**Hand-over note: kitchen faucet for a sink maker**

I visited a maker of double-bowl kitchen sinks. They want a two-handle faucet with a swivel spout to pack with their sinks, and an outlet for the side spray that they already buy. Volume is 50,000 a year.

**It must fit**
- Three holes in line, 101.6 mm apart, 32 to 38 mm across, in a top 1 to 6 mm thick.
- Supply hoses: 1/2-14 NPSM male threads at 203.2 mm centres, with 30 mm of free thread below the fixings.
- Spray hose: 1/4-18 NPSM male, at the middle hole. Spray and hose together pass water like an opening of 4 to 6.5 mm².
- Replacement aerators with a 55/64-27 female thread.
- A ledge 290 x 65 mm, spout aside. A window opens inwards 180 mm above the sink.

**It must do**
- Put the outlet 170 to 220 mm from the middle hole, with 100 mm clear under it.
- Swing over both bowls, at least 180 degrees, with under 15 N at the tip.
- Go from shut to full in half a turn or less, with at most 0.6 N·m at the handle and a definite stop at each end. Stops must take 1.7 N·m.
- Give 5.5 to 8.3 L/min at 4.1 bar with both handles open.
- Stay tight from 1.4 to 8.6 bar, with water at 5 to 71 °C.
- Stop the spout by itself when the spray's trigger is pressed, over that same pressure range.
- Carry 63 N hung on the spout's end, and 10 N·m from a spanner on a supply thread with nobody holding the faucet.
- Let a caretaker change every wearing seal from above, with the faucet left on the sink.

Mass: 1.5 kg at most, since it travels inside the sink's carton. Deck and spout should look like polished metal.

The designer's answer:

**What the sink and the window fix**

The sink gives me three holes, two hose threads and a ledge. The window settles the spout. A half-round gooseneck at the shortest allowed reach has a radius of 85 mm. Standing on the 100 mm clearance, its centreline already peaks at 185 mm, and the window opens at 180. So the spout leaves a low hub, climbs at 36 degrees, bends over and ends in a round head. The aerator's centre lands 192 mm from the post, its lowest edge is about 121 mm above the sink, and the top of the arm is at about 153 mm. The arm passes more than 10 mm above the knobs, so it needs no stop.

Hung on the outlet, 63 N puts 63 x 192 = 12.1 N·m on the post. At the hub's edge the arm sees 63 x 175 = 11.0 N·m. It is 23 x 11.5 mm there with 2.4 mm walls, a section modulus near 350 mm³, so the stress is about 31 MPa. That is mild for this cast brass, which yields above 100 MPa, and walls of 2.8 mm would add 38 g to save 2 MPa. I cast hub, arm and head in one in CC768S, in a gravity die round a sand core. A bent tube would need a joint at the hub and another at the head, both polished over. The die asks for draft and a parting in the arm's middle plane, and the bores are machined afterwards.

**Three brass bodies and a cover that does the work**

Under the deck, hot and cold must meet in the middle. A single brass casting would need a 6 mm core some 200 mm long. With 2.5 mm walls its two arms have 67 mm² of metal, against 22 mm² for an 8 x 1 mm copper tube. Over 157 mm that adds about 60 g, and mass is tight. I choose two forged valve bodies and a forged centre post in CW724R, joined by two copper tubes brazed 4 mm deep into sockets. At 7.5 L/min a 6 mm bore runs at 4.4 m/s, a velocity head of only 0.1 bar.

Brazing leaves the copper soft, and that decides the cover. If a spanner's 10 N·m reached a tube of 34 mm³ section modulus, it would make 290 MPa, several times what soft copper stands. So each body has a 31 mm base with two flats, 28 mm apart, lying between ribs of the deck cover with 0.3 mm of play. After 1.3 degrees the ribs take the torque. Until then the tube bends to a strain of 4 x 0.023 x 4 / 71 = 0.5%, which soft copper stands. The shank, bored to 16 mm, keeps about 1 mm under its thread, and 10 N·m twists it with some 22 MPa. The spout's moment also goes into the cover, which is clamped between the post's shoulder and a threaded skirt. From there it reaches the sink: the cover tips about its front rim, 27.5 mm from the shanks, and these hold it with 63 x 164 / 27.5 = 376 N between them.

The cover is die-cast zinc, 256 x 55 x 13 mm with 2 mm walls, polished and chromed. Its length follows from the holes. The outer ones can reach 120.6 mm from the middle, and the foam gasket's inner edge lies at 121.75 mm. Foam 1 mm wider would clear them by only 0.15 mm. The sink squeezes that gasket from 3 to 2 mm against a moulded PP plate that stays 0.2 mm clear, so the cover's rim alone seats. Winged nuts in PA6-GF30, with a 44 mm flange, clamp from below and bridge a 38 mm hole with 3 mm to spare all round, once the installer has centred the shanks.

**Half a turn, with wet hands**

A rubber washer on a screwed stem needs a lift of a quarter of its bore: 1.4 mm for a 5.5 mm port, or nearly a full turn at 1.5 mm pitch. A steeper thread would shorten that, but the shut position would still creep as the washer wears. I use a flat rotating foot instead. A spring and the supply press a hollow EPDM seat up against the foot of an acetal stem. A quarter turn brings a port over the seat; a second port lets the water down to the tube. Ribs on the stem stop against pockets in an acetal sleeve, 90 degrees apart.

Shut at 8.6 bar, the seat and the water in its hole push with 0.86 x 71 + 6 = 67 N. The seat rubs 5 mm from the axis and the foot bears on the sleeve at about 10 mm, so with a friction of 0.3 the knob needs about 67 x 15 x 0.3 = 0.3 N·m, plus the O-ring's drag. At 1.7 N·m each stop rib carries 1,700 / (2 x 8.4) = 101 N on about 6.3 mm², or 16 MPa. A brass bonnet nut holds the cartridge down. The acrylic knob has six lobes, 56 mm across, for wet fingers. It sits on six teeth under a screw, and a snap-in ABS button hides the screw. Water at 71 °C scalds, so the hot button is red and the cold one blue, coloured right through so that the mark can't wear off.

**Swivel and spray inside one post**

Water leaves the post by a cross hole into a ring-shaped room in the hub, between two equal O-rings. Being equal, they leave no net lift on the hub. An acetal ring carries it and a screwed cap keeps it on.

The spray has to win without a lever. Inside the post hangs a poppet with a rubber piston cup below it. With the spray shut, pressure lifts the poppet and feeds the spout. When the spray opens, flow past the cup pulls the poppet shut. The throat is 5.5 mm across, so 8.6 bar pushes up with 20 N. The 10 mm piston has 3.3 times that area and wins once it takes 30% of the supply pressure. That asks for a stiff lip that folds only a little.

**Making and joining**

The note's threads are North American, and drinking-water rules there cap lead at 0.25%. CW617N and CC754S contain up to about 2.5%. So all wetted brass is a silicon brass with 0.1% at most: CW724R where it is forged or turned, CC768S where it is cast. Only the bonnet nuts, which stay dry, are CW617N.

At 50,000 a year, forging dies, casting dies and moulds are all justified. The forgings are turned from both ends, with lead-ins for the O-rings. Caps, bonnet nuts and aerator shell are turned from bar. Stems, sleeves and diverter parts are moulded with draft, and slides form the O-ring grooves. Seats and piston cups are compression moulded. I buy O-rings, knob screws, M3 washers and aerator screens.

Brazing comes first, before any rubber is near. Then the cover goes on, followed by collar nuts and skirt at 15 N·m, plate, gasket and mounting nuts. Springs, seats, greased cartridges and bonnet nuts follow, then diverter, bearing ring, O-rings, spout and cap. Aerator, blanking cap for the spray outlet, knobs, screws and buttons finish it.

**Against the note**

*Fit.* Met: the hole pattern, with 20.9 mm shanks at 203.2 mm centres in holes of at least 32 mm, and all three thread standards. With a 6 mm top and a 13 mm nut, 51 - 19 = 32 mm of shank stays free. Over the knobs the faucet covers 259 x 56 mm, which fits the ledge of 290 x 65 mm.

*Spout.* Reach of 192 mm (170 to 220), clearance of 121 mm (at least 100) and height of 153 mm (below 180) are met, and so is the swing, a full turn where half is asked. The stream leaves 10 degrees outwards, so it lands a little further out. The swing force is to be tested; I expect about 6 N.

*Handles.* The 90 degree travel is met, as 180 are allowed. Torque, and the stops at 1.7 N·m, are to be tested.

*Flow.* Eight 1 mm jets at 4.1 bar pass 6.3 mm² x 28.6 m/s = 10.8 L/min in theory, and about 8.6 with a coefficient of 0.8. Valves and diverter should bring that to about 7.5. It is to be tested, because the 8.3 limit is near; if it runs over, the jets must be made smaller.

*Tightness* over the pressure and temperature range is to be tested.

*Spray changeover* is to be tested. I expect the piston to pull 25 to 31 N against the 20, but only about 21 N with a small cup and the tightest spray. That is too thin a margin: before release the cup needs a stiffer lip, or the housing a narrower throat.

*Loads.* The arm has ample strength, at 31 MPa against a yield above 100. The cover under 63 N, and its ribs under 10 N·m, are to be tested.

*Seals from above.* Met: the knob and bonnet nut free the valve, and the cap frees spout and diverter. The cap has no flats, so a tight one needs a strap wrench, and the piston cup is changed with the whole diverter, because its poppet is staked through the housing.

*Look.* Met by chromed cover, nuts, skirt and spout.

*Mass.* Not shown yet: the drawn sizes give about 1.49 kg against 1.5, but spout walls cast only 0.1 mm thicker would add nearly 10 g and use that up. More metal must come out before release, and first castings must be weighed. Most of it is brass, so that is where I save. Shanks 58 mm long with a 15 mm bore, 2.8 mm walls in the spout, a cap 1.5 mm higher and a post bored narrow above its piston would add 40 + 38 + 11 + 6 = 95 g, and miss it.

Two more weak spots remain, and both must be put right before release. Brazing must be tried with the silicon brass, whose oxide asks more of the flux. The diverter's bleed notch is open both ways, so a spray without a check valve can suck dirty water back. The sink maker must confirm that theirs has one, or a free-flowing one must go into its hose and the changeover be tested with it on the tightest spray. The model below has no such valve.

design.py (build123d, millimetres) builds the pieces and their assembly, and ends with product, the parts list, where each made piece names the folder of its shop programs. Its other words: bodies: what moves as one, the first standing still; joins: how the copies of a body hold; joints: a tree, each at 0 in the pose drawn; holds_by: the pair that keeps a setting, or hand, or load; stops: copies that meet at the end of a range; order: each copy with the way it comes from, and how far; show: about six seconds of the product at work; stands: false if it is held, hung or bolted down; mounted: what a wall, door or bench holds; yearly: how many are made in a year; spec: the ratings, loads, sizes and flows of such a product.

FILE: design.py
"""Two-handle 8-inch kitchen faucet: washerless quarter-turn valves, swivel spout, spray diverter."""
from math import radians, tan

from build123d import *


# Seals are drawn with their free section, so they reach into what squeezes them
# O-rings sit in their grooves stretched 3 to 4%; they, the seats and the stems' feet are fitted with silicone tap grease
# The side spray and its hose are packed loose and left out, so the spray outlet carries its blanking cap

# Threads: major diameter, pitch
SHANK_D, SHANK_PITCH = 20.9, 25.4 / 14  # 1/2-14 NPSM, for the supply hoses
OUTLET_D, OUTLET_PITCH = 13.3, 25.4 / 18  # 1/4-18 NPSM, for the spray hose
NIPPLE_D, NIPPLE_PITCH = 21.8, 25.4 / 27  # 55/64-27, for a standard aerator
NECK_D, PLUG_D, FINE_PITCH = 27, 16, 1  # M27x1 on cups and post, M16x1 on the spout cap

# General
WALL, PLAY, GAP, DRAFT, FIT_DRAFT, DIE_DRAFT = 1.5, 0.2, 0.5, 1, 0.5, 3
LEAD, PIPE_LEAD, CORNER_R, SINK_ANGLE = 0.6, 1, 0.5, 60  # chamfers, inside corners, countersinks
RAMP, FLARE = 1.4, 1  # an O-ring's 20 degree lead-in (ISO 3601-2): its length, and what it adds to the bore
GLAND, GLAND_H, LAND = 2.4, 2, 1.5  # the groove of a 1.5 cord is GLAND smaller than its bore, and lies LAND below the mouth

# Deck. Heights that end in _Z count from the sink's top, which lies DECK above the shanks' ends
CENTRES, DECK = 203.2, 51
COVER_L, COVER_W, COVER_H, COVER_R, COVER_EDGE = 256, 55, 13, 4.5, 2.5
COLLAR_D, COLLAR_H, SKIRT_D, SKIRT_TOP_D, SKIRT_H, SKIRT_FOOT, SKIRT_EDGE = 42, 7.5, 43, 36, 10, 1.5, 1
COVER_WALL, KEY_L, KEY_Z, KEY_PLAY, KEY_ROOT_R = 2, 16, 5, 0.3, 0.3  # the cover carries the spout's moment and a spanner's torque
HEX_AF, HEX_H, HEX_DRAFT, DRIVES, DRIVE_D, DRIVE_W, DRIVE_H = 32, 4.5, 1.5, 4, 32, 4, 2.5  # collar nuts and skirt are tightened to 15 Nm
PLATE_INSET, PLATE_Z, PLATE_WALL = 2.8, 0.2, 1.2  # the plate stays clear of the sink, so that the cover's rim alone seats
CHANNEL_W, CHANNEL_Z, GASKET_H, GASKET_GRIP = 4, 2, 3, 0.25  # the sink squeezes the gasket by a third
NUT_FLANGE_D, NUT_HUB_D, NUT_H, NUT_WALL, NUT_ROOT_R, NUT_RIBS, NUT_RIB_W = 44, 28, 8, 3, 2, 8, 2.5  # for sink holes of 32 to 38
WING_L, WING_W, WING_H = 9, 3.5, 13

# Waterway
BASE_D, BASE_AF, BASE_Z, SHOULDER_Z = 31, 28, 1.2, COVER_H - COVER_WALL
TUBE_D, TUBE_BORE, TUBE_Z, SOCKET_X, BRAZE_GAP, WAY_D = 8, 6, (BASE_Z + SHOULDER_Z) / 2, 11.5, 0.1, 6
TUBE_L, SOCKET_D = CENTRES / 2 - 2 * SOCKET_X, TUBE_D + BRAZE_GAP
SHANK_BORE, SHANK_BORE_Z, SHANK_THREAD_Z = 16, 0, -0.3
CUP_BORE, FLOOR_Z, RIM_Z, NOTCH_W, NOTCH_H = 22, 12, 32, 5, 4
POCKET_D, POCKET_X, POCKET_Z, POCKET_RAMP = 9.5, 5, 3, 0.8
PORT_D, PORT_Z, EXIT_D, EXIT_X, EXIT_Z = 5.5, -3, 6.5, 6, 4.5

# Valve
SEAT_D, SEAT_H, SEAT_LIP, SEAT_FACE_D, SEAT_LEAD = 9.8, 6, 2, 8, 0.4
SPRING_D, SPRING_WIRE, SPRING_COILS, SPRING_FREE, SPRING_L = 7, 0.6, 3, 12, 8  # presses with 5.8 N
FOOT_Z = POCKET_Z + SPRING_L + SEAT_LIP
FOOT_D, FOOT_AF, FOOT_H, RIB_L, RIB_W, RIB_H, TRAVEL = CUP_BORE - 2 * PLAY, 21, 3, 18, 4, 5, 90
STEM_D, STEM_L, STEM_CORE_L = 12, 33, 28.5  # the dry core ends above the foot's ports
TEETH, TEETH_W, TEETH_H, TEETH_L, TEETH_ROOT = 6, 2.5, 0.8, 9, 10
SLEEVE_L, BELL_D, BELL_ROOF, SWEEP_D, FLANGE_D, FLANGE_H = RIM_Z - FOOT_Z - FOOT_H, 15.5, 3.5, 19, 25.8, 2
PACKING_D, PACKING_H, PACKING_RAMP = 15.3, 3, 0.8  # a short lead-in, so that the O-ring seals on the straight bore when pressure lifts it
BONNET_D, BONNET_AF, BONNET_L, BONNET_TOP, BONNET_CHAMFER = 35, 30, 8.5, 2, 2
SCREW_D, SCREW_L, SCREW_HEAD_D, SCREW_HEAD_H, SCREW_PILOT = 4.2, 16, 8, 3.4, 3.3

# Knob
KNOB_Z, KNOB_D, KNOB_H, KNOB_WALL = 21.5, 45, 44.5, 3
KNOB_WAIST, KNOB_WAIST_D, KNOB_SHOULDER, KNOB_SHOULDER_D, KNOB_TOP_D = 35, 46, 42.5, 42, 30
LOBES, LOBE_TIP, LOBE_W, LOBE_H = 6, 4.5, 7.5, 7
LOBE_CREST = (45.5, 1), (51, 14), (56, KNOB_WAIST), (54, 39.5), (43, 42)  # diameter, height
FLUTES, FLUTE_CIRCLE, FLUTE_D, FLUTE_TIP_D, FLUTE_L = 30, 49, 6, 4.5, 34
FACET_X, FACET_SLOPE = 16, 38
BUTTON_D, BUTTON_H, BUTTON_DOME, BUTTON_EDGE, RECESS_H = 24, 1.5, 1, 0.5, 1
PRY_W, PRY_H, PRY_TURN = 5, 1, 45
BOSS_D, WELL_D, CROWN_H, STEM_TOP = 17, 10.5, 5.5, FOOT_Z + STEM_L - KNOB_Z
HOOK_X, HOOK_W, HOOK_T, HOOK_L, BARB, BARB_L = 11, 5, 1.1, CROWN_H - RECESS_H, 0.5, 2

# Spout
HUB_D, HUB_H, RING_H, END_PLAY = 33, 31.5, 1, 0.5
HUB_Z = COVER_H + SKIRT_H + RING_H
ARM_ROOT, ARM_L, ARM_RISE, BEND_R, HEAD_TILT, SWING = 4.5, 153, 36, 155, 10, -56
ARM_W, ARM_T, ARM_CROWN, ARM_EDGE, ARM_BLEND, HEAD_D, HEAD_DROP, HEAD_BLEND = 23, 11.5, 0.8, 2.5, 1.5, 26.5, 7.5, 1.2
CAP_H, CAP_DOME, CAP_EDGE, BEAD_D, BEAD_H, BEAD_EDGE = 5, 1, 1.5, 35, 3, 0.8
HUB_BORE, CAST_WALL, HEAD_BORE, GALLERY_FROM, GALLERY_TO, GALLERY_RAMP = 25, 2.4, 18, 10, 19, 3

# Centre post and diverter
POST_D, POST_Z, NECK_Z, PLUG_L = HUB_BORE - 0.06, HUB_Z + HUB_H + END_PLAY, 22, 10
CAP_BORE, CAP_BORE_Z, PLUG_BORE, PLUG_THREAD_Z = 17, POST_Z - 4, PLUG_D - FINE_PITCH, POST_Z - PLUG_L - 2 * FINE_PITCH
GROOVE_D, GROOVE_W, GROOVES_Z, WAIST_W, WAIST_Z = 20.7, 3.3, (29, 50), 12, 39  # the hub squeezes the stretched 2.5 cords by 12%
PISTON_D, PISTON_H, PISTON_LIP, PISTON_Z, BARREL_Z, LEDGE_Z = 10, 3, 1, -0.5, -1.5, 30
LIP_BORE, LIP_EDGE = 7.5, 0.75  # a stout lip of 70 Shore A, so that the piston keeps the poppet seated at full pressure
STUB_D, STUB_Z, OUTLET_Z, OUTLET_BORE = 20, -2, -11, 7
HOUSING_D, HOUSING_AF, HOUSING_H, SPIGOT_L, THROAT_D, CONE_H, LEGS, LEG_D = 14.7, 13.5, 3, 5, 5.5, 0.2, 4, 2.2
DIVERTER_BORE, DIVERTER_BORE_Z = 12.7, 10  # wide down to the bridge tubes, which saves brass
POPPET_D, POPPET_RIM, ROD_D, ROD_COLLAR_D, LIFT = 9, 1, 3, 5, 2
BACKING_D, BACKING_H, STAKE_D, STAKE_H = 7, 0.5, 5.5, 1.4
BLANK_D, BLANK_H, BLANK_END_D, BLANK_FLOOR, BLANK_WASHER_D = 17, 12.5, 10, 3, 12

# Aerator
SHELL_D, SHELL_H, SHELL_EDGE, SHELL_GAP = 23.5, 15.5, 1, 0.3
SHELL_BORE, SHELL_MOUTH, SHELL_THREAD_L = 20.8, 18, 6.5
NIPPLE_L, NIPPLE_SPIGOT, NIPPLE_BORE, WASHER_D, WASHER_H, SQUEEZE = 5, 4, 13, 22, 2, 0.3
INSERT_D, BASKET_D, BASKET_L, BASKET_RIM, BASKET_WALL, VENTS, VENT_W = 20, 17, 3.8, 2, 1, 4, 4
JETS, JET_D, JET_CIRCLE, DISC_H, DISH_H, PEG_D = 8, 1, 9, 3, 1, 2.5  # jets, diverter and valves pass about 7.5 L/min at 4.1 bar
SCREEN_D, SCREEN_H, MESHES, MESH_PITCH, MESH_WIRE = 14.6, 0.4, 12, 1.1, 0.3
SHELL_LEDGE = SHELL_H + SHELL_GAP - NIPPLE_L - WASHER_H + SQUEEZE - DISC_H - BASKET_RIM

# Stations of the spout's arm: x runs along it, z is square to its back
ROOT = Pos(0, 0, ARM_ROOT) * Rot(0, -ARM_RISE, 0)
KNEE = ROOT * Pos(ARM_L, 0, 0)
BEND = KNEE * Pos(0, 0, -BEND_R)
HEAD = BEND * Rot(0, ARM_RISE - HEAD_TILT, 0) * Pos(0, 0, BEND_R)
MOUTH = HEAD * Pos(0, 0, -HEAD_DROP)

STATIONS = GridLocations(CENTRES / 2, 0, 3, 1)  # hot valve, post, cold valve
CUT = Mode.SUBTRACT
STANDING = (Align.CENTER, Align.CENTER, Align.MIN)


def turned(*corners, mode=Mode.ADD):
    """Revolves a half section of (diameter, height) corners about z."""
    with BuildSketch(Plane.XZ) as section:
        Polygon(*[(d / 2, z) for d, z in corners], align=None)
    revolve(section.sketch, mode=mode)


def drum(d, start, end, draft=0, mode=Mode.ADD):
    """A round boss or hole about z, d across at its start, that narrows by its draft toward its end."""
    turned((0, start), (d, start), (d - 2 * abs(end - start) * tan(radians(draft)), end), (0, end), mode=mode)


def domed(d, h, dome, edge):
    """A disc, h high at its rounded edge, with a shallow dome."""
    with BuildSketch(Plane.XZ) as section:
        with BuildLine():
            Polyline((0, h + dome), (0, 0), (d / 2, 0), (d / 2, h))
            TangentArc((0, h + dome), (d / 2, h), tangent=(1, 0))
        make_face()
        fillet(section.vertices().group_by(Axis.X)[-1].sort_by(Axis.Y)[-1], edge)
    revolve(section.sketch)


def drilled(d, depth, at, along=(0, 0, -1)):
    """A blind hole that ends in a 118 degree drill point."""
    with Locations(Plane(at, z_dir=along)):
        Cylinder(d / 2, depth, align=STANDING, mode=CUT)
        with Locations((0, 0, depth)):
            Cone(d / 2, 0, d / 2 / tan(radians(59)), align=STANDING, mode=CUT)


def seal_bore(d, mouth, end, flare=FLARE, lead=RAMP):
    """A bore with a lead-in for its O-ring."""
    ramp = mouth + (lead if end > mouth else -lead)
    turned((0, mouth), (d + flare, mouth), (d, ramp), (d, end), (0, end), mode=CUT)


def seal_groove(bore, mouth):
    """The groove for an O-ring that seals in that bore, below the lead-in at its mouth."""
    top = mouth - LAND
    turned((bore - GLAND, top), (bore, top), (bore, top - GLAND_H), (bore - GLAND, top - GLAND_H), mode=CUT)


def keyed_base():
    """The base that takes a bridge tube. Its two flats lie between ribs of the cover."""
    with BuildSketch(Plane.XY.offset(BASE_Z)) as outline:
        Circle(BASE_D / 2)
        Rectangle(2 * BASE_D, BASE_AF, mode=Mode.INTERSECT)
    extrude(outline.sketch, SHOULDER_Z - BASE_Z)


def deck_outline(inset):
    """Length, width and corner radius of the cover's outline, set in by inset."""
    return COVER_L - 2 * inset, COVER_W - 2 * inset, max(COVER_R - inset, 2 * CORNER_R)


def deck_block(inset, start, end, draft=DIE_DRAFT, mode=Mode.ADD):
    """That outline between two heights."""
    with BuildSketch(Plane.XY.offset(start)) as outline:
        RectangleRounded(*deck_outline(inset))
    extrude(outline.sketch, end - start, taper=draft, mode=mode)


def rims(piece, z):
    """The round edges at height z, from the smallest to the largest."""
    return piece.edges().filter_by(GeomType.CIRCLE).filter_by_position(Axis.Z, z - 0.01, z + 0.01).sort_by(SortBy.RADIUS)


def make_ring(d, bore, h):
    with BuildPart() as ring:
        Cylinder(d / 2, h, align=STANDING)
        Hole(bore / 2)
    return ring.part


def make_valve_body():
    with BuildPart() as body:
        drum(SHANK_D, -DECK, BASE_Z)
        keyed_base()
        drum(NECK_D, SHOULDER_Z, RIM_Z)
        chamfer(rims(body, RIM_Z), LEAD)
        drum(SHANK_BORE, -DECK, SHANK_BORE_Z, mode=CUT)
        chamfer(rims(body, -DECK)[-1], PIPE_LEAD)  # the inner rim stays square, as a land for the hose's washer
        drum(CUP_BORE + FLARE, RIM_Z, RIM_Z - NOTCH_H, mode=CUT)  # the sleeve's O-ring passes the notches untouched
        seal_bore(CUP_BORE, RIM_Z - NOTCH_H, FLOOR_Z)
        with Locations((-POCKET_X, 0, FLOOR_Z)):  # inlet pocket for seat and spring, with a lead-in for the seat's skirt
            CounterSinkHole(POCKET_D / 2, POCKET_D / 2 + POCKET_RAMP * tan(radians(SINK_ANGLE / 2)), FLOOR_Z - POCKET_Z, SINK_ANGLE)
        drilled(PORT_D, POCKET_Z - PORT_Z, (-POCKET_X, 0, POCKET_Z))
        drilled(EXIT_D, FLOOR_Z - EXIT_Z, (EXIT_X, 0, FLOOR_Z))  # way out to the bridge tube
        for d, x in ((WAY_D, EXIT_X), (SOCKET_D, SOCKET_X)):
            drilled(d, BASE_D / 2 - x, (BASE_D / 2, 0, TUBE_Z), (-1, 0, 0))
        with Locations((0, 0, RIM_Z)):  # notches for the sleeve's lugs
            Box(NOTCH_W, BASE_D, 2 * NOTCH_H, mode=CUT)
    return body.part


def make_bridge_tube():
    return make_ring(TUBE_D, TUBE_BORE, TUBE_L)


def make_centre_post():
    with BuildPart() as post:
        drum(OUTLET_D, OUTLET_Z, STUB_Z)
        drum(STUB_D, STUB_Z, BASE_Z)
        keyed_base()
        drum(NECK_D, SHOULDER_Z, NECK_Z)
        drum(POST_D, NECK_Z, POST_Z)
        chamfer(rims(post, OUTLET_Z), PIPE_LEAD)
        chamfer([rims(post, z)[-1] for z in (NECK_Z, POST_Z)], LEAD)
        with BuildSketch(Plane.XZ):  # two O-ring grooves; the waist between them feeds the spout at any angle
            with Locations([(GROOVE_D / 2, z) for z in GROOVES_Z]):
                Rectangle(POST_D, GROOVE_W, align=(Align.MIN, Align.CENTER))
            with Locations((GROOVE_D / 2, WAIST_Z)):
                Rectangle(POST_D, WAIST_W, align=(Align.MIN, Align.CENTER))
        revolve(mode=CUT)
        Hole(OUTLET_BORE / 2)
        drilled(PISTON_D, POST_Z - BARREL_Z, (0, 0, POST_Z))
        seal_bore(DIVERTER_BORE, LEDGE_Z, DIVERTER_BORE_Z)
        drum(PLUG_BORE, POST_Z, LEDGE_Z, mode=CUT)
        drum(PLUG_D, POST_Z, PLUG_THREAD_Z, mode=CUT)
        seal_bore(CAP_BORE, POST_Z, CAP_BORE_Z)
        with Locations((0, 0, TUBE_Z), (0, 0, WAIST_Z)):
            Cylinder(WAY_D / 2, 2 * BASE_D, rotation=(0, 90, 0), mode=CUT)
        for side in (1, -1):
            drilled(SOCKET_D, BASE_D / 2 - SOCKET_X, (side * BASE_D / 2, 0, TUBE_Z), (-side, 0, 0))
    return post.part


def make_deck_cover():
    with BuildPart() as cover:
        deck_block(0, 0, COVER_H)
        fillet(cover.edges().group_by(Axis.Z)[-1], COVER_EDGE)
        deck_block(COVER_WALL, 0, SHOULDER_Z, mode=CUT)
        fillet(cover.edges(Select.LAST).group_by(Axis.Z)[-1], COVER_EDGE - COVER_WALL)
        with BuildSketch(Plane.XY.offset(SHOULDER_Z)) as keys:  # a U-shaped rib runs from each side wall to each base's flat
            with STATIONS:
                Rectangle(KEY_L, COVER_W - COVER_WALL)
                Rectangle(KEY_L - 2 * COVER_WALL, COVER_W, mode=CUT)
                Rectangle(KEY_L, BASE_AF + KEY_PLAY + 2 * COVER_WALL)
                Rectangle(KEY_L, BASE_AF + KEY_PLAY, mode=CUT)
            fillet(keys.vertices(), CORNER_R)
        extrude(amount=KEY_Z - SHOULDER_Z, taper=DIE_DRAFT)
        fillet(cover.edges(Select.NEW), KEY_ROOT_R)
        with STATIONS:
            Hole(NECK_D / 2 + GAP)
    return cover.part


def make_bottom_plate():
    step = COVER_WALL + CHANNEL_W
    with BuildPart() as plate:
        deck_block(PLATE_INSET, CHANNEL_Z, SHOULDER_Z)  # the cover's roof presses this rim, and the ledge under it the gasket
        deck_block(step, CHANNEL_Z, PLATE_Z)
        for inset, floor in ((PLATE_INSET + WALL, CHANNEL_Z + PLATE_WALL), (step + PLATE_WALL, BASE_Z)):
            deck_block(inset, SHOULDER_Z, floor, DRAFT, CUT)
            fillet(plate.edges(Select.LAST).group_by(Axis.Z)[0], CORNER_R)
        with BuildSketch(Plane.XY.offset(SHOULDER_Z)), STATIONS:  # room for the cover's ribs
            Rectangle(KEY_L + 4 * GAP, COVER_W)
        extrude(amount=KEY_Z - PLATE_WALL - SHOULDER_Z, taper=DIE_DRAFT, mode=CUT)
        Hole(STUB_D / 2 + GAP)
        with GridLocations(CENTRES, 0, 2, 1):
            Hole(SHANK_D / 2 + 2 * GAP)
    return plate.part


def make_deck_gasket():
    with BuildPart() as gasket:  # closed-cell foam; wedged between cover and plate, it shuts their gap and keeps the plate in
        deck_block(COVER_WALL - GASKET_GRIP, 0, GASKET_H, 0)
        deck_block(COVER_WALL + CHANNEL_W + GASKET_GRIP, 0, GASKET_H, 0, CUT)
    return gasket.part


def make_mounting_nut(bore=SHANK_D, draft=0):
    with BuildPart() as nut:
        drum(NUT_FLANGE_D, 0, NUT_WALL, DRAFT)
        drum(NUT_HUB_D, 0, NUT_H, DRAFT)
        fillet(rims(nut, NUT_WALL)[0], NUT_ROOT_R)
        with BuildSketch(), PolarLocations((NUT_FLANGE_D - WING_L) / 2 - 3 * GAP, NUT_RIBS):  # sloping ribs keep the flange from dishing
            Rectangle(WING_L, NUT_RIB_W)
        extrude(amount=NUT_H, taper=DRAFT)
        turned((NUT_HUB_D, NUT_H), (NUT_FLANGE_D, NUT_WALL), (NUT_FLANGE_D, NUT_H), mode=CUT)
        with BuildSketch(), PolarLocations((NUT_FLANGE_D - WING_L) / 2 - 2 * GAP, 2):
            SlotOverall(WING_L, WING_W)
        extrude(amount=WING_H, taper=DRAFT)
        drum(bore, 0, NUT_H, draft, CUT)
        drum(SHANK_D + 2 * GAP, 0, LEAD, mode=CUT)  # clears the run-out of the shank's thread
    return nut.part


def make_collar_nut(bore=NECK_D, draft=0):
    roof = COLLAR_H - WALL
    with BuildPart() as collar:
        drum(COLLAR_D, 0, COLLAR_H, DRAFT)
        fillet(rims(collar, COLLAR_H), WALL)
        drum(COLLAR_D - 2 * WALL, 0, roof, DIE_DRAFT, CUT)
        drum(BASE_D, 0, roof, -DIE_DRAFT)
        fillet(collar.faces().filter_by(Axis.Z).sort_by(Axis.Z)[-2].edges(), CORNER_R)
        with BuildSketch(Plane.XY.offset(COLLAR_H)):  # spanner flats inside the knob
            RegularPolygon(HEX_AF / 2, 6, major_radius=False)
        extrude(amount=HEX_H, taper=HEX_DRAFT)
        fillet(collar.edges(Select.LAST).group_by(Axis.Z)[0], CORNER_R)
        drum(bore, 0, COLLAR_H + HEX_H, draft, CUT)
    return collar.part


def make_skirt(bore=NECK_D, draft=0):
    roof = SKIRT_H / 2
    with BuildPart() as skirt:
        turned((0, 0), (SKIRT_D, 0), (SKIRT_D, SKIRT_FOOT), (SKIRT_TOP_D, SKIRT_H), (0, SKIRT_H))
        fillet(rims(skirt, SKIRT_H), SKIRT_EDGE)
        Cone(SKIRT_D / 2 - WALL, (SKIRT_D + SKIRT_TOP_D) / 4 - WALL, roof, align=STANDING, mode=CUT)
        drum(BASE_D, 0, roof, -DIE_DRAFT)  # its hub clamps the cover on the post
        fillet(rims(skirt, roof), CORNER_R)
        drum(bore, 0, SKIRT_H, draft, CUT)
        with BuildSketch(Plane.XY.offset(SKIRT_H)), PolarLocations(DRIVE_D / 2 - DRIVE_W, DRIVES):
            RectangleRounded(2 * DRIVE_W, DRIVE_W, CORNER_R)  # notches for a peg spanner, under the bearing ring
        extrude(amount=-DRIVE_H, taper=DIE_DRAFT, mode=CUT)
    return skirt.part


def make_valve_seat():
    with BuildPart() as seat:
        drum(SEAT_D, -SEAT_H, 0)
        chamfer(rims(seat, 0), (SEAT_D - SEAT_FACE_D) / 2)
        chamfer(rims(seat, -SEAT_H), SEAT_LEAD)
        drum(SPRING_D + GAP, -SEAT_H, -SEAT_LIP, mode=CUT)  # supply pressure spreads its skirt in the pocket
        Hole(PORT_D / 2)
    return seat.part


def make_seat_spring():
    return make_ring(SPRING_D, SPRING_D - 2 * SPRING_WIRE, SPRING_L)  # the coils as a tube

def teeth(play=0):
    """The straight-sided spline that takes the knob's torque to the stem."""
    with BuildPart() as spline:
        drum(TEETH_ROOT + play, 0, TEETH_L, FIT_DRAFT)
        with BuildSketch(), PolarLocations(TEETH_ROOT / 2, TEETH):
            Rectangle(2 * TEETH_H + play, TEETH_W + play)
        extrude(amount=TEETH_L, taper=FIT_DRAFT)
    return spline.part

def make_stem():
    with BuildPart() as stem:
        with BuildSketch():  # the foot covers the seat, or opens inlet and exit by its two ports
            Circle(FOOT_D / 2)
            Rectangle(FOOT_AF, CUP_BORE, mode=Mode.INTERSECT)
            with PolarLocations(FOOT_D / 2, 2, -TRAVEL / 2):
                SlotCenterToCenter(FOOT_D - 2 * POCKET_X, PORT_D, mode=CUT)
        extrude(amount=FOOT_H)
        with BuildSketch(Plane.XY.offset(FOOT_H)):  # stop ribs
            Rectangle(RIB_L, RIB_W)
        extrude(amount=RIB_H, taper=DRAFT)
        drum(STEM_D, STEM_L - TEETH_L, FOOT_H, -FIT_DRAFT)
        add(Pos(0, 0, STEM_L - TEETH_L) * teeth())
        turned((STEM_D - 2 * LEAD, STEM_L), (STEM_D, STEM_L), (STEM_D, STEM_L - LEAD), mode=CUT)  # lead-in for O-ring and knob
        drum(SCREW_PILOT, STEM_L, STEM_L - STEM_CORE_L, FIT_DRAFT, CUT)
    return stem.part


def make_sleeve():
    with BuildPart() as sleeve:
        with BuildSketch():  # two lugs key it in the cup
            Circle(FLANGE_D / 2)
            Rectangle(NOTCH_W - PLAY, BASE_D, mode=Mode.INTERSECT)
        extrude(amount=PLAY - NOTCH_H)
        drum(FLANGE_D, 0, FLANGE_H)
        drum(CUP_BORE - PLAY / 2, 0, -SLEEVE_L, DRAFT)  # its end is an unbroken thrust ring for the stem's foot
        seal_groove(CUP_BORE, -NOTCH_H)
        drum(BELL_D, -SLEEVE_L, -BELL_ROOF, DRAFT, CUT)
        fillet(rims(sleeve, -BELL_ROOF)[0], CORNER_R)
        seal_bore(PACKING_D, FLANGE_H, FLANGE_H - PACKING_H, 2 * PACKING_RAMP * tan(radians(SINK_ANGLE / 2)), PACKING_RAMP)
        Hole(STEM_D / 2 + PLAY)
        with BuildSketch(Plane.XY.offset(-SLEEVE_L)):  # two pockets inside that ring; the stem's ribs stop on their sides
            with PolarLocations(0, 2, -TRAVEL / 2), Locations((-RIB_W / 2, -RIB_W / 2)):
                Rectangle(CUP_BORE, CUP_BORE, align=Align.MIN)
            Circle(SWEEP_D / 2, mode=Mode.INTERSECT)
        extrude(amount=RIB_H + GAP, taper=DRAFT, mode=CUT)
    return sleeve.part


def make_bonnet_nut():
    with BuildPart() as nut:
        drum(BONNET_D, -BONNET_L, BONNET_TOP)
        chamfer(nut.edges().filter_by(GeomType.CIRCLE), BONNET_CHAMFER)
        with BuildSketch():
            RegularPolygon(BONNET_AF / 2, 6, major_radius=False)
        extrude(amount=BONNET_L, both=True, mode=Mode.INTERSECT)
        drum(NECK_D, -BONNET_L, 0, mode=CUT)
        Hole((STEM_D + GAP) / 2)
    return nut.part


def make_knob():
    roof = KNOB_H - CROWN_H
    with BuildPart() as lobe:
        for d, z in LOBE_CREST:
            with BuildSketch(Plane.XY.offset(z)), Locations((d / 2, 0)):
                Polygon((0, -LOBE_TIP / 2), (0, LOBE_TIP / 2), (-LOBE_H, LOBE_W / 2), (-LOBE_H, -LOBE_W / 2), align=None)
        loft(ruled=True)
    with BuildPart() as knob:
        turned((0, 0), (KNOB_D, 0), (KNOB_WAIST_D, KNOB_WAIST), (KNOB_SHOULDER_D, KNOB_SHOULDER), (KNOB_TOP_D, KNOB_H), (0, KNOB_H))
        with PolarLocations(FACET_X, LOBES, 180 / LOBES), Locations(Location((0, 0, KNOB_H), (0, FACET_SLOPE, 0))):
            Box(KNOB_D, KNOB_D, CROWN_H, align=STANDING, mode=CUT)  # a facet scallops the shoulder between each two lobes
        with PolarLocations(FLUTE_CIRCLE / 2, FLUTES):
            Cone(FLUTE_D / 2, FLUTE_TIP_D / 2, FLUTE_L, align=STANDING, mode=CUT)
        with PolarLocations(0, LOBES):
            add(lobe)
        drum(KNOB_D - 2 * KNOB_WALL, 0, roof, FIT_DRAFT, CUT)
        drum(BOSS_D, roof, STEM_TOP - TEETH_L + GAP, FIT_DRAFT)
        fillet(rims(knob, roof), CORNER_R)
        add(Pos(0, 0, STEM_TOP - TEETH_L) * teeth(PLAY), mode=CUT)  # socket for the stem
        drum(WELL_D, KNOB_H, STEM_TOP + KNOB_WALL, FIT_DRAFT, CUT)
        Hole(SCREW_D / 2 + PLAY)
        drum(BUTTON_D + 2 * GAP, KNOB_H, KNOB_H - RECESS_H, mode=CUT)
        with BuildSketch(Plane.XY.offset(KNOB_H)), PolarLocations(BUTTON_D / 2 + 2 * GAP, 1, PRY_TURN):
            RectangleRounded(PRY_W, PRY_W, CORNER_R)  # this notch lets a blade under the button's rim, beside a hook
        extrude(amount=-RECESS_H - PRY_H, taper=DRAFT, mode=CUT)
        with BuildSketch(Plane.XY.offset(KNOB_H)), PolarLocations(HOOK_X - HOOK_T + PLAY, 2):
            Rectangle(2 * HOOK_T, HOOK_W + 2 * GAP)  # windows for the button's hooks
        extrude(amount=-CROWN_H, taper=DRAFT, mode=CUT)
    return knob.part


def index_button():
    with BuildPart() as button:
        domed(BUTTON_D, BUTTON_H, BUTTON_DOME, BUTTON_EDGE)
        with BuildSketch(Plane.XZ):  # two snap hooks, whose 45 degree backs let go when prised
            with Locations((HOOK_X, -HOOK_L)):
                Polygon((-HOOK_T, HOOK_L), (-HOOK_T, -BARB_L), (-PLAY, -BARB_L), (BARB, -BARB), (0, 0), (0, HOOK_L), align=None)
            mirror(about=Plane.YZ)
        extrude(amount=HOOK_W / 2, both=True)
    return button.part


def make_hot_button():
    return index_button()  # moulded in red


def make_cold_button():
    return index_button()  # moulded in blue


def arm_section(w):
    """Flat sides between a crowned back and belly."""
    side = ARM_T / 2 - ARM_CROWN
    with BuildSketch() as section:
        with BuildLine():
            for s in (1, -1):
                ThreePointArc((s * w / 2, s * side), (0, s * ARM_T / 2), (-s * w / 2, s * side))
                Line((-s * w / 2, s * side), (-s * w / 2, -s * side))
        make_face()
        fillet(section.vertices(), ARM_EDGE)
    return Plane.YZ * section.face()


def passage_section(w):
    with BuildSketch() as section:
        SlotOverall(w - 2 * CAST_WALL, ARM_T - 2 * CAST_WALL)
    return Plane.YZ * section.face()


def arm(section):
    """The section rises from the hub, widens to the knee, bends over and closes in a round nose."""
    with BuildPart() as run:
        loft([ROOT * section(ARM_W), KNEE * section(HEAD_D)])
        revolve(KNEE * section(HEAD_D), Axis(BEND.position, (0, 1, 0)), ARM_RISE - HEAD_TILT)
        revolve(HEAD * section(HEAD_D).split(Plane.XZ), Axis(HEAD), 180)
        split(bisect_by=Plane.YZ.offset(HUB_BORE / 5))
    return run.part


def spout_outside():
    with BuildPart() as spout:
        drum(HUB_D, 0, HUB_H)
        add(arm(arm_section))
        fillet(spout.edges(Select.NEW), ARM_BLEND)
        with Locations(MOUTH):
            Cylinder((HEAD_D - PLAY) / 2, HEAD_DROP, align=STANDING)
        fillet(spout.edges(Select.NEW), HEAD_BLEND)
    return spout.part


def gallery():
    """The ring-shaped room in the hub. Its ramps take the upper O-ring past the arm's port uncut."""
    with BuildPart() as room:
        drum(HUB_D - 2 * CAST_WALL, GALLERY_FROM, GALLERY_TO)
        for z, ramp in ((GALLERY_FROM, -GALLERY_RAMP), (GALLERY_TO, GALLERY_RAMP)):
            drum(HUB_D - 2 * CAST_WALL, z, z + ramp, 30)
    return room.part


def make_spout():
    with BuildPart() as spout:
        add(spout_outside())
        seal_bore(HUB_BORE, 0, HUB_H, 2 * RAMP * tan(radians(SINK_ANGLE / 2)))
        add([gallery(), arm(passage_section)], mode=CUT)
        with Locations(MOUTH):
            Hole(HEAD_BORE / 2, HEAD_DROP)
    return spout.part


def make_bearing_ring():
    return make_ring(HUB_D, HUB_BORE + PLAY, RING_H)


def make_spout_cap():
    with BuildPart() as cap:
        drum(BEAD_D, 0, BEAD_H)
        fillet(cap.edges().filter_by(GeomType.CIRCLE), BEAD_EDGE)
        domed(HUB_D, CAP_H, CAP_DOME, CAP_EDGE)
        drum(PLUG_D, 0, -PLUG_L)
        chamfer(rims(cap, -PLUG_L), LEAD)
        drum(CAP_BORE - PLAY, 0, -LAND)
        seal_groove(CAP_BORE, 0)
    return cap.part


def make_diverter_housing():
    with BuildPart() as housing:
        drum(HOUSING_D, 0, HOUSING_H, DRAFT)
        Box(HOUSING_AF, PLUG_BORE, HOUSING_H, align=STANDING, mode=Mode.INTERSECT)  # flats keep the gate's scar off the bore
        drum(DIVERTER_BORE - PLAY, 0, -SPIGOT_L, DRAFT)
        seal_groove(DIVERTER_BORE, 0)
        drum(THROAT_D, HOUSING_H - CONE_H, -SPIGOT_L, FIT_DRAFT, CUT)
        drum(THROAT_D, HOUSING_H - CONE_H, HOUSING_H, -45, CUT)  # conical seat
        with BuildSketch(Plane.XY.offset(HOUSING_H)), PolarLocations((HOUSING_D + POPPET_D) / 4, LEGS, 180 / LEGS):
            Circle(LEG_D / 2)  # the legs guide the poppet and reach up to the cap
        extrude(amount=POST_Z - PLUG_L - LEDGE_Z - HOUSING_H - PLAY, taper=FIT_DRAFT)
    return housing.part


def make_poppet():
    rim = LEDGE_Z + HOUSING_H - CONE_H + (POPPET_D - THROAT_D) / 2 - PISTON_Z
    with BuildPart() as poppet:
        drum(ROD_D, 0, POST_Z - PLUG_L - LIFT - PISTON_Z)
        drum(POPPET_D, rim, rim - (POPPET_D - ROD_D) / 2, 45)  # the cone shuts the way to the spout
        drum(POPPET_D, rim, rim + POPPET_RIM)
        drum(ROD_COLLAR_D, PISTON_H, PISTON_H + PISTON_LIP)
        drum(STAKE_D, PISTON_LIP - BACKING_H, PISTON_LIP - BACKING_H - STAKE_H)  # staked over the piston's washer
    return poppet.part


def make_piston_cup():
    lip = PISTON_LIP
    with BuildPart() as cup:  # its lip folds in to let water down to the spray
        turned((0, lip), (BACKING_D, lip), (LIP_BORE, 0), (PISTON_D, 0), (PISTON_D, LIP_EDGE), (BACKING_D, PISTON_H), (0, PISTON_H))
        Hole((ROD_D + PLAY) / 2)
        with Locations((PISTON_D / 2, 0)):  # a bleed notch evens the pressures when the spray shuts
            Hole(lip)
    return cup.part


def make_piston_washer():
    return make_ring(BACKING_D, ROD_D + PLAY, BACKING_H)


def make_outlet_cap():
    with BuildPart() as cap:  # its knurled grip is drawn smooth
        turned((0, 0), (BLANK_END_D, 0), (BLANK_D, BLANK_FLOOR), (BLANK_D, BLANK_H), (0, BLANK_H))
        drum(OUTLET_D, BLANK_H, BLANK_FLOOR, mode=CUT)
    return cap.part


def make_outlet_washer():
    return make_ring(BLANK_WASHER_D, OUTLET_BORE, WASHER_H)


def make_aerator_nipple():
    with BuildPart() as nipple:
        drum(NIPPLE_D, 0, -NIPPLE_L)
        drum(HEAD_BORE - BRAZE_GAP, 0, NIPPLE_SPIGOT)
        chamfer(rims(nipple, -NIPPLE_L) + rims(nipple, NIPPLE_SPIGOT), LEAD)
        Hole(NIPPLE_BORE / 2)
    return nipple.part


def make_aerator_shell():
    with BuildPart() as shell:
        drum(SHELL_D, 0, SHELL_H)
        fillet(rims(shell, 0), SHELL_EDGE)
        Hole(SHELL_MOUTH / 2)
        drum(SHELL_BORE, SHELL_H, SHELL_LEDGE, mode=CUT)
        drum(NIPPLE_D, SHELL_H, SHELL_H - SHELL_THREAD_L, mode=CUT)
    return shell.part


def make_aerator_basket():
    with BuildPart() as basket:
        drum(INSERT_D, 0, BASKET_RIM)
        with PolarLocations(BASKET_D / 2, VENTS, 180 / VENTS):  # air rises between basket and shell, and comes in here
            Box(VENT_W, VENT_W, BASKET_RIM, align=STANDING, mode=CUT)
        drum(BASKET_D, 0, -BASKET_L, FIT_DRAFT)
        drum(BASKET_D - 2 * BASKET_WALL, BASKET_RIM, BASKET_WALL - BASKET_L, FIT_DRAFT, CUT)
        with BuildSketch(Plane.XY.offset(-BASKET_L)):  # a ledge and a cross carry the screens
            Circle(NIPPLE_BORE / 2)
            with PolarLocations(0, 2, angular_range=180):
                Rectangle(BASKET_D, BASKET_WALL, mode=CUT)
        extrude(amount=BASKET_WALL, mode=CUT)
    return basket.part


def make_jet_disc():
    with BuildPart() as disc:
        drum(INSERT_D, 0, DISC_H)
        drum(SCREEN_D + PLAY, DISC_H, DISC_H - SCREEN_H, mode=CUT)  # a screen lies over this dish and strains the jets
        drum(NIPPLE_BORE, DISC_H, DISC_H - DISH_H, mode=CUT)
        with PolarLocations(JET_CIRCLE / 2, JETS, 180 / JETS):
            Hole(JET_D / 2)
        drum(PEG_D, 0, BASKET_WALL + 2 * SCREEN_H + PLAY - BASKET_L - BASKET_RIM, DRAFT)  # the peg keeps the screens down
    return disc.part


def make_aerator_washer():
    return make_ring(WASHER_D, NIPPLE_BORE, WASHER_H)  # it grips in the shell's thread, and keeps the stack in when the shell is off


def make_screen():
    meshes = [at for at in GridLocations(MESH_PITCH, MESH_PITCH, MESHES, MESHES) if at.position.length < SCREEN_D / 2 - MESH_PITCH]
    with BuildPart() as screen:  # woven wire as a flat grid
        with BuildSketch():
            Circle(SCREEN_D / 2)
            with Locations(meshes):
                Rectangle(MESH_PITCH - MESH_WIRE, MESH_PITCH - MESH_WIRE, mode=CUT)
        extrude(amount=SCREEN_H)
    return screen.part


def make_o_ring(shaft, bore, cord):
    with BuildPart() as ring:  # it lies midway between the two faces that squeeze it
        Torus((shaft + bore) / 4, cord / 2)
    return ring.part


def make_knob_screw():
    with BuildPart() as screw:  # drawn without its cross recess
        drum(SCREW_HEAD_D, 0, SCREW_HEAD_H)
        fillet(rims(screw, SCREW_HEAD_H), SCREW_HEAD_H / 2)
        turned((0, 0), (0, -SCREW_L), (SCREW_D / 5, -SCREW_L), (SCREW_D, SCREW_HEAD_H - SCREW_L), (SCREW_D, 0))
    return screw.part


def centre(z, turn=0):
    return Location((0, 0, DECK + z), (0, 0, turn))


def valves(z, turn=0):
    """A place on the hot valve, and the same on the cold one, which is turned half round."""
    return [Location((-CENTRES / 2, 0, DECK + z), (0, 0, turn)), Location((CENTRES / 2, 0, DECK + z), (0, 0, turn + 180))]


def made(name, material, finish, *threads, **flags):
    return {name: {"folder": name.lower().replace(" ", "_"), "material": material, "finish": finish, "threads": list(threads), **flags}}


def thread(male, d, pitch, start, end):
    return {"male": male, "d": d, "pitch": pitch, "from": [0, 0, start], "to": [0, 0, end]}


def both(name):
    return [f"{name}-1", f"{name}-2"]


def put(copies, way=(0, 0, 1), travel=70):
    return {"put": copies, "from": way, "travel": travel}


SHUT = -TRAVEL / 2
SPOUT = centre(HUB_Z, SWING)
AERATOR = SPOUT * MOUTH * Pos(0, 0, -SHELL_GAP - SHELL_H)
INSERT = AERATOR * Pos(0, 0, SHELL_LEDGE)
OUTLET_SEAL_Z, RING_DROP = OUTLET_Z + SQUEEZE - WASHER_H, LAND + GLAND_H / 2
SCREENS = BASKET_WALL - BASKET_L, BASKET_WALL - BASKET_L + SCREEN_H, BASKET_RIM + DISC_H - SCREEN_H  # two under the jets, one over them
UP, DOWN, STREAM = (0, 0, 1), (0, 0, -1), -Plane(AERATOR).z_dir
STACK = "Aerator basket-1", *both("Screen"), "Jet disc-1", "Screen-3", "Aerator washer-1"
SIDES = [(1, "hot", -CENTRES / 2), (2, "cold", CENTRES / 2)]

if __name__ == "__main__":
    assembly = Compound(children=[
        centre(0) * make_centre_post(),  # Centre post-1
        *[at * Pos(SOCKET_X, 0, 0) * Rot(0, 90, 0) * make_bridge_tube() for at in valves(TUBE_Z)],  # Bridge tube
        *[at * make_valve_body() for at in valves(0)],  # Valve body
        centre(0) * make_deck_cover(),  # Deck cover-1
        *[Pos(at.position) * make_collar_nut() for at in valves(COVER_H)],  # Collar nut
        centre(COVER_H) * make_skirt(),  # Skirt-1
        centre(0) * make_bottom_plate(),  # Bottom plate-1
        centre(CHANNEL_Z - GASKET_H) * make_deck_gasket(),  # Deck gasket-1
        *[at * Rot(180, 0, 0) * make_mounting_nut() for at in valves(PLATE_Z)],  # Mounting nut
        *[at * Pos(-POCKET_X, 0, 0) * make_seat_spring() for at in valves(POCKET_Z)],  # Seat spring
        *[at * Pos(-POCKET_X, 0, 0) * make_valve_seat() for at in valves(FOOT_Z)],  # Valve seat
        *[at * make_stem() for at in valves(FOOT_Z, SHUT)],  # Stem
        *[at * make_sleeve() for at in valves(RIM_Z)],  # Sleeve
        *[at * make_o_ring(CUP_BORE - GLAND, CUP_BORE, 1.5) for at in valves(RIM_Z - NOTCH_H - RING_DROP)],  # Sleeve O-ring
        *[at * make_o_ring(STEM_D, PACKING_D, 2) for at in valves(RIM_Z + FLANGE_H - PACKING_H / 2)],  # Stem O-ring
        *[at * make_bonnet_nut() for at in valves(RIM_Z + FLANGE_H)],  # Bonnet nut
        *[at * make_knob() for at in valves(KNOB_Z, SHUT)],  # Knob
        *[at * make_knob_screw() for at in valves(FOOT_Z + STEM_L + KNOB_WALL)],  # Knob screw
        valves(KNOB_Z + KNOB_H - RECESS_H, SHUT)[0] * make_hot_button(),  # Hot button-1
        valves(KNOB_Z + KNOB_H - RECESS_H, SHUT)[1] * make_cold_button(),  # Cold button-1
        centre(LEDGE_Z) * make_diverter_housing(),  # Diverter housing-1
        centre(LEDGE_Z - RING_DROP) * make_o_ring(DIVERTER_BORE - GLAND, DIVERTER_BORE, 1.5),  # Diverter O-ring-1
        centre(PISTON_Z) * make_poppet(),  # Poppet-1
        centre(PISTON_Z) * make_piston_cup(),  # Piston cup-1
        centre(PISTON_Z + PISTON_LIP - BACKING_H) * make_piston_washer(),  # Piston washer-1
        centre(OUTLET_SEAL_Z) * make_outlet_washer(),  # Outlet washer-1
        centre(OUTLET_SEAL_Z - BLANK_FLOOR) * make_outlet_cap(),  # Outlet cap-1
        centre(HUB_Z - RING_H) * make_bearing_ring(),  # Bearing ring-1

        *[centre(z) * make_o_ring(GROOVE_D, HUB_BORE, 2.5) for z in GROOVES_Z],  # Spout O-ring
        SPOUT * make_spout(),  # Spout-1
        centre(POST_Z - RING_DROP) * make_o_ring(CAP_BORE - GLAND, CAP_BORE, 1.5),  # Cap O-ring-1
        centre(POST_Z) * make_spout_cap(),  # Spout cap-1
        SPOUT * MOUTH * make_aerator_nipple(),  # Aerator nipple-1
        AERATOR * make_aerator_shell(),  # Aerator shell-1
        INSERT * make_aerator_basket(),  # Aerator basket-1
        *[INSERT * Pos(0, 0, z) * Rot(0, 0, 45 * k) * make_screen() for k, z in enumerate(SCREENS)],  # Screen
        INSERT * Pos(0, 0, BASKET_RIM) * make_jet_disc(),  # Jet disc-1
        INSERT * Pos(0, 0, BASKET_RIM + DISC_H) * make_aerator_washer(),  # Aerator washer-1
    ])

product = {
    "name": "Two-handle kitchen faucet",
    "yearly": 50000,
    "pieces": {
        **made("Centre post", "brass CW724R", "brass", thread(True, NECK_D, FINE_PITCH, COVER_H, NECK_Z),
               thread(True, OUTLET_D, OUTLET_PITCH, OUTLET_Z, STUB_Z - 1), thread(False, PLUG_D, FINE_PITCH, PLUG_THREAD_Z, CAP_BORE_Z)),
        **made("Bridge tube", "copper", "copper"),
        **made("Valve body", "brass CW724R", "brass", thread(True, SHANK_D, SHANK_PITCH, -DECK, SHANK_THREAD_Z), thread(True, NECK_D, FINE_PITCH, COVER_H, RIM_Z)),
        **made("Deck cover", "zinc", "chrome"),
        **made("Collar nut", "zinc", "chrome", thread(False, NECK_D, FINE_PITCH, 0, COLLAR_H + HEX_H)),
        **made("Skirt", "zinc", "chrome", thread(False, NECK_D, FINE_PITCH, 0, SKIRT_H)),
        **made("Bottom plate", "PP", "black plastic"),
        **made("Deck gasket", "foam", "black rubber"),
        **made("Mounting nut", "PA6-GF30", "black plastic", thread(False, SHANK_D, SHANK_PITCH, LEAD, NUT_H)),
        **made("Seat spring", "stainless steel 304", "stainless steel"),
        **made("Valve seat", "rubber EPDM", "black rubber"),
        **made("Stem", "acetal (POM)", "white plastic"),
        **made("Sleeve", "acetal (POM)", "white plastic"),
        **made("Bonnet nut", "brass CW617N", "brass", thread(False, NECK_D, FINE_PITCH, -BONNET_L, -FLANGE_H)),
        **made("Knob", "acrylic", "clear"),
        **made("Hot button", "ABS", "#b3261e plastic"),
        **made("Cold button", "ABS", "#1f4e9e plastic"),
        **made("Diverter housing", "PP", "white plastic"),
        **made("Poppet", "acetal (POM)", "white plastic", set=True),
        **made("Piston cup", "rubber EPDM", "black rubber"),
        **made("Outlet washer", "rubber EPDM", "black rubber"),
        **made("Outlet cap", "brass CW724R", "brass", thread(False, OUTLET_D, OUTLET_PITCH, BLANK_FLOOR, BLANK_H)),
        **made("Bearing ring", "acetal (POM)", "white plastic"),
        **made("Spout", "brass CC768S", "chrome"),
        **made("Spout cap", "brass CW724R", "chrome", thread(True, PLUG_D, FINE_PITCH, -PLUG_L, -LAND - GLAND_H)),
        **made("Aerator nipple", "brass CW724R", "chrome", thread(True, NIPPLE_D, NIPPLE_PITCH, -NIPPLE_L, 0)),
        **made("Aerator shell", "brass CW724R", "chrome", thread(False, NIPPLE_D, NIPPLE_PITCH, SHELL_H - SHELL_THREAD_L, SHELL_H)),
        **made("Aerator basket", "acetal (POM)", "grey plastic"),
        **made("Jet disc", "HDPE", "white plastic"),
        **made("Aerator washer", "rubber EPDM", "black rubber"),
        "Screen": {"bought": "aerator screen, woven wire mesh disc 14.6", "material": "stainless steel 304", "finish": "stainless steel", "grams": 0.2},
        "Knob screw": {"bought": "TAPPING 4.2x16", "material": "stainless steel 304", "finish": "stainless steel"},
        "Piston washer": {"bought": "ISO7089 M3", "material": "stainless steel 304", "finish": "stainless steel"},
        "Sleeve O-ring": {"bought": "ORING 19x1.5", "material": "rubber EPDM"},
        "Stem O-ring": {"bought": "ORING 12x2", "material": "rubber EPDM"},
        "Diverter O-ring": {"bought": "ORING 10x1.5", "material": "rubber EPDM"},
        "Spout O-ring": {"bought": "ORING 20x2.5", "material": "rubber EPDM"},
        "Cap O-ring": {"bought": "ORING 14x1.5", "material": "rubber EPDM"},
    },
    "bodies": {
        "body": ["Centre post-1"],
        **{f"{side} knob": [f"Stem-{n}", f"Knob-{n}", f"Knob screw-{n}", f"{side.title()} button-1"] for n, side, x in SIDES},
        "spout": ["Spout-1", "Aerator nipple-1", "Aerator shell-1", *STACK],
        "poppet": ["Poppet-1", "Piston cup-1", "Piston washer-1"],
    },
    "joins": [
        *[[f"Bridge tube-{n}", end, "solder"] for n in (1, 2) for end in ("Centre post-1", f"Valve body-{n}")],
        ["Aerator nipple-1", "Spout-1", "solder"],
        *[[f"{side.title()} button-1", f"Knob-{n}", "snap"] for n, side, x in SIDES],
        ["Poppet-1", "Piston washer-1", "stake"],
    ],
    "joints": [  # the sprung seat also holds each knob, and both O-rings hold the spout
        *[{"name": side, "type": "hinge", "on": "body", "moves": f"{side} knob", "at": [x, 0, DECK + RIM_Z], "axis": UP,
           "range": [0, TRAVEL], "holds_by": [f"Stem O-ring-{n}", f"Stem-{n}"]} for n, side, x in SIDES],
        {"name": "swivel", "type": "hinge", "on": "body", "moves": "spout", "at": [0, 0, DECK + WAIST_Z], "axis": UP, "holds_by": ["Spout O-ring-1", "Spout-1"]},
        {"name": "diverter", "type": "slide", "on": "body", "moves": "poppet", "at": [0, 0, DECK + LEDGE_Z], "axis": UP, "range": [0, LIFT], "holds_by": "load"},
    ],
    "stops": [
        *[{"joint": side, "at": at, "between": [f"Stem-{n}", f"Sleeve-{n}"]} for n, side, x in SIDES for at in (0, TRAVEL)],
        {"joint": "diverter", "at": 0, "between": ["Poppet-1", "Diverter housing-1"]},
        {"joint": "diverter", "at": LIFT, "between": ["Poppet-1", "Spout cap-1"]},
    ],
    "order": [
        {"put": ["Centre post-1"]},
        *[put([f"{name}-{n}"], (x / abs(x), 0, 0), 20) for name in ("Bridge tube", "Valve body") for n, side, x in SIDES],
        put(["Deck cover-1"]), put(both("Collar nut")), put(["Skirt-1"]),
        put(["Bottom plate-1"], DOWN), put(["Deck gasket-1"], DOWN), put(both("Mounting nut"), DOWN),
        *[{"group": f"cartridge-{n}", "steps": [{"put": [f"Sleeve-{n}"]}, put([f"Sleeve O-ring-{n}"], DOWN), put([f"Stem-{n}"], DOWN),
                                                put([f"Stem O-ring-{n}"])]} for n in (1, 2)],
        put(both("Seat spring")), put(both("Valve seat")), put(["@cartridge-1"]), put(["@cartridge-2"]), put(both("Bonnet nut")),
        {"group": "diverter", "steps": [{"put": ["Diverter housing-1"]}, put(["Diverter O-ring-1"], DOWN), put(["Poppet-1"]),
                                        put(["Piston cup-1"], DOWN), put(["Piston washer-1"], DOWN)]},
        put(["@diverter"]), put(["Bearing ring-1"]), put(["Spout O-ring-1"]), put(["Spout O-ring-2"]),
        {"group": "spout", "steps": [{"put": ["Spout-1"]}, put(["Aerator nipple-1"], STREAM, 20)]},
        {"group": "cap", "steps": [{"put": ["Spout cap-1"]}, put(["Cap O-ring-1"], DOWN)]},
        put(["@spout"]), put(["@cap"]),
        {"group": "aerator", "steps": [{"put": ["Aerator shell-1"]}, *[put([copy], -STREAM, 25) for copy in STACK]]},
        put(["@aerator"], STREAM, 20),
        {"group": "blank", "steps": [{"put": ["Outlet cap-1"]}, put(["Outlet washer-1"])]},
        put(["@blank"], DOWN),
        *[put(both(name)) for name in ("Knob", "Knob screw")], put(["Hot button-1", "Cold button-1"]),
    ],
    "show": [
        {"move": {"swivel": -90 - SWING}, "seconds": 1},
        {"move": {"cold": TRAVEL, "diverter": LIFT}, "seconds": 1},
        {"move": {"hot": TRAVEL}, "seconds": 1},
        {"move": {"swivel": -90}, "seconds": 1},
        {"move": {"swivel": 0}, "seconds": 1.5},
        {"move": {"hot": 0, "cold": 0, "diverter": 0}, "seconds": 1},
    ],
    "stands": False,
    "mounted": ["Deck cover-1"],  # the nuts clamp the sink against its rim; with no sink they are run up to the plate
    "spec": {
        "mates": [["Valve body-1", "G1/2"], ["Valve body-2", "G1/2"]],
        "celsius": [5, 71],
        "loads": [*[{"in": copy, "bar": 8.6} for copy in both("Valve body")], *[{"joint": side, "newton_metres": 1.7} for n, side, x in SIDES],
                  {"on": "Spout-1", "newtons": 63, "way": DOWN, "at": (SPOUT * HEAD).position}],
        "flows": [{"of": "water", "bar": 8.6, "in": [x, 0, 10], "out": (INSERT * Pos(3, 3, -1)).position,
                   "open": {side: TRAVEL, "diverter": LIFT}, "shut": {side: 0, "diverter": LIFT}, "bore": JET_D} for n, side, x in SIDES],
    },
}
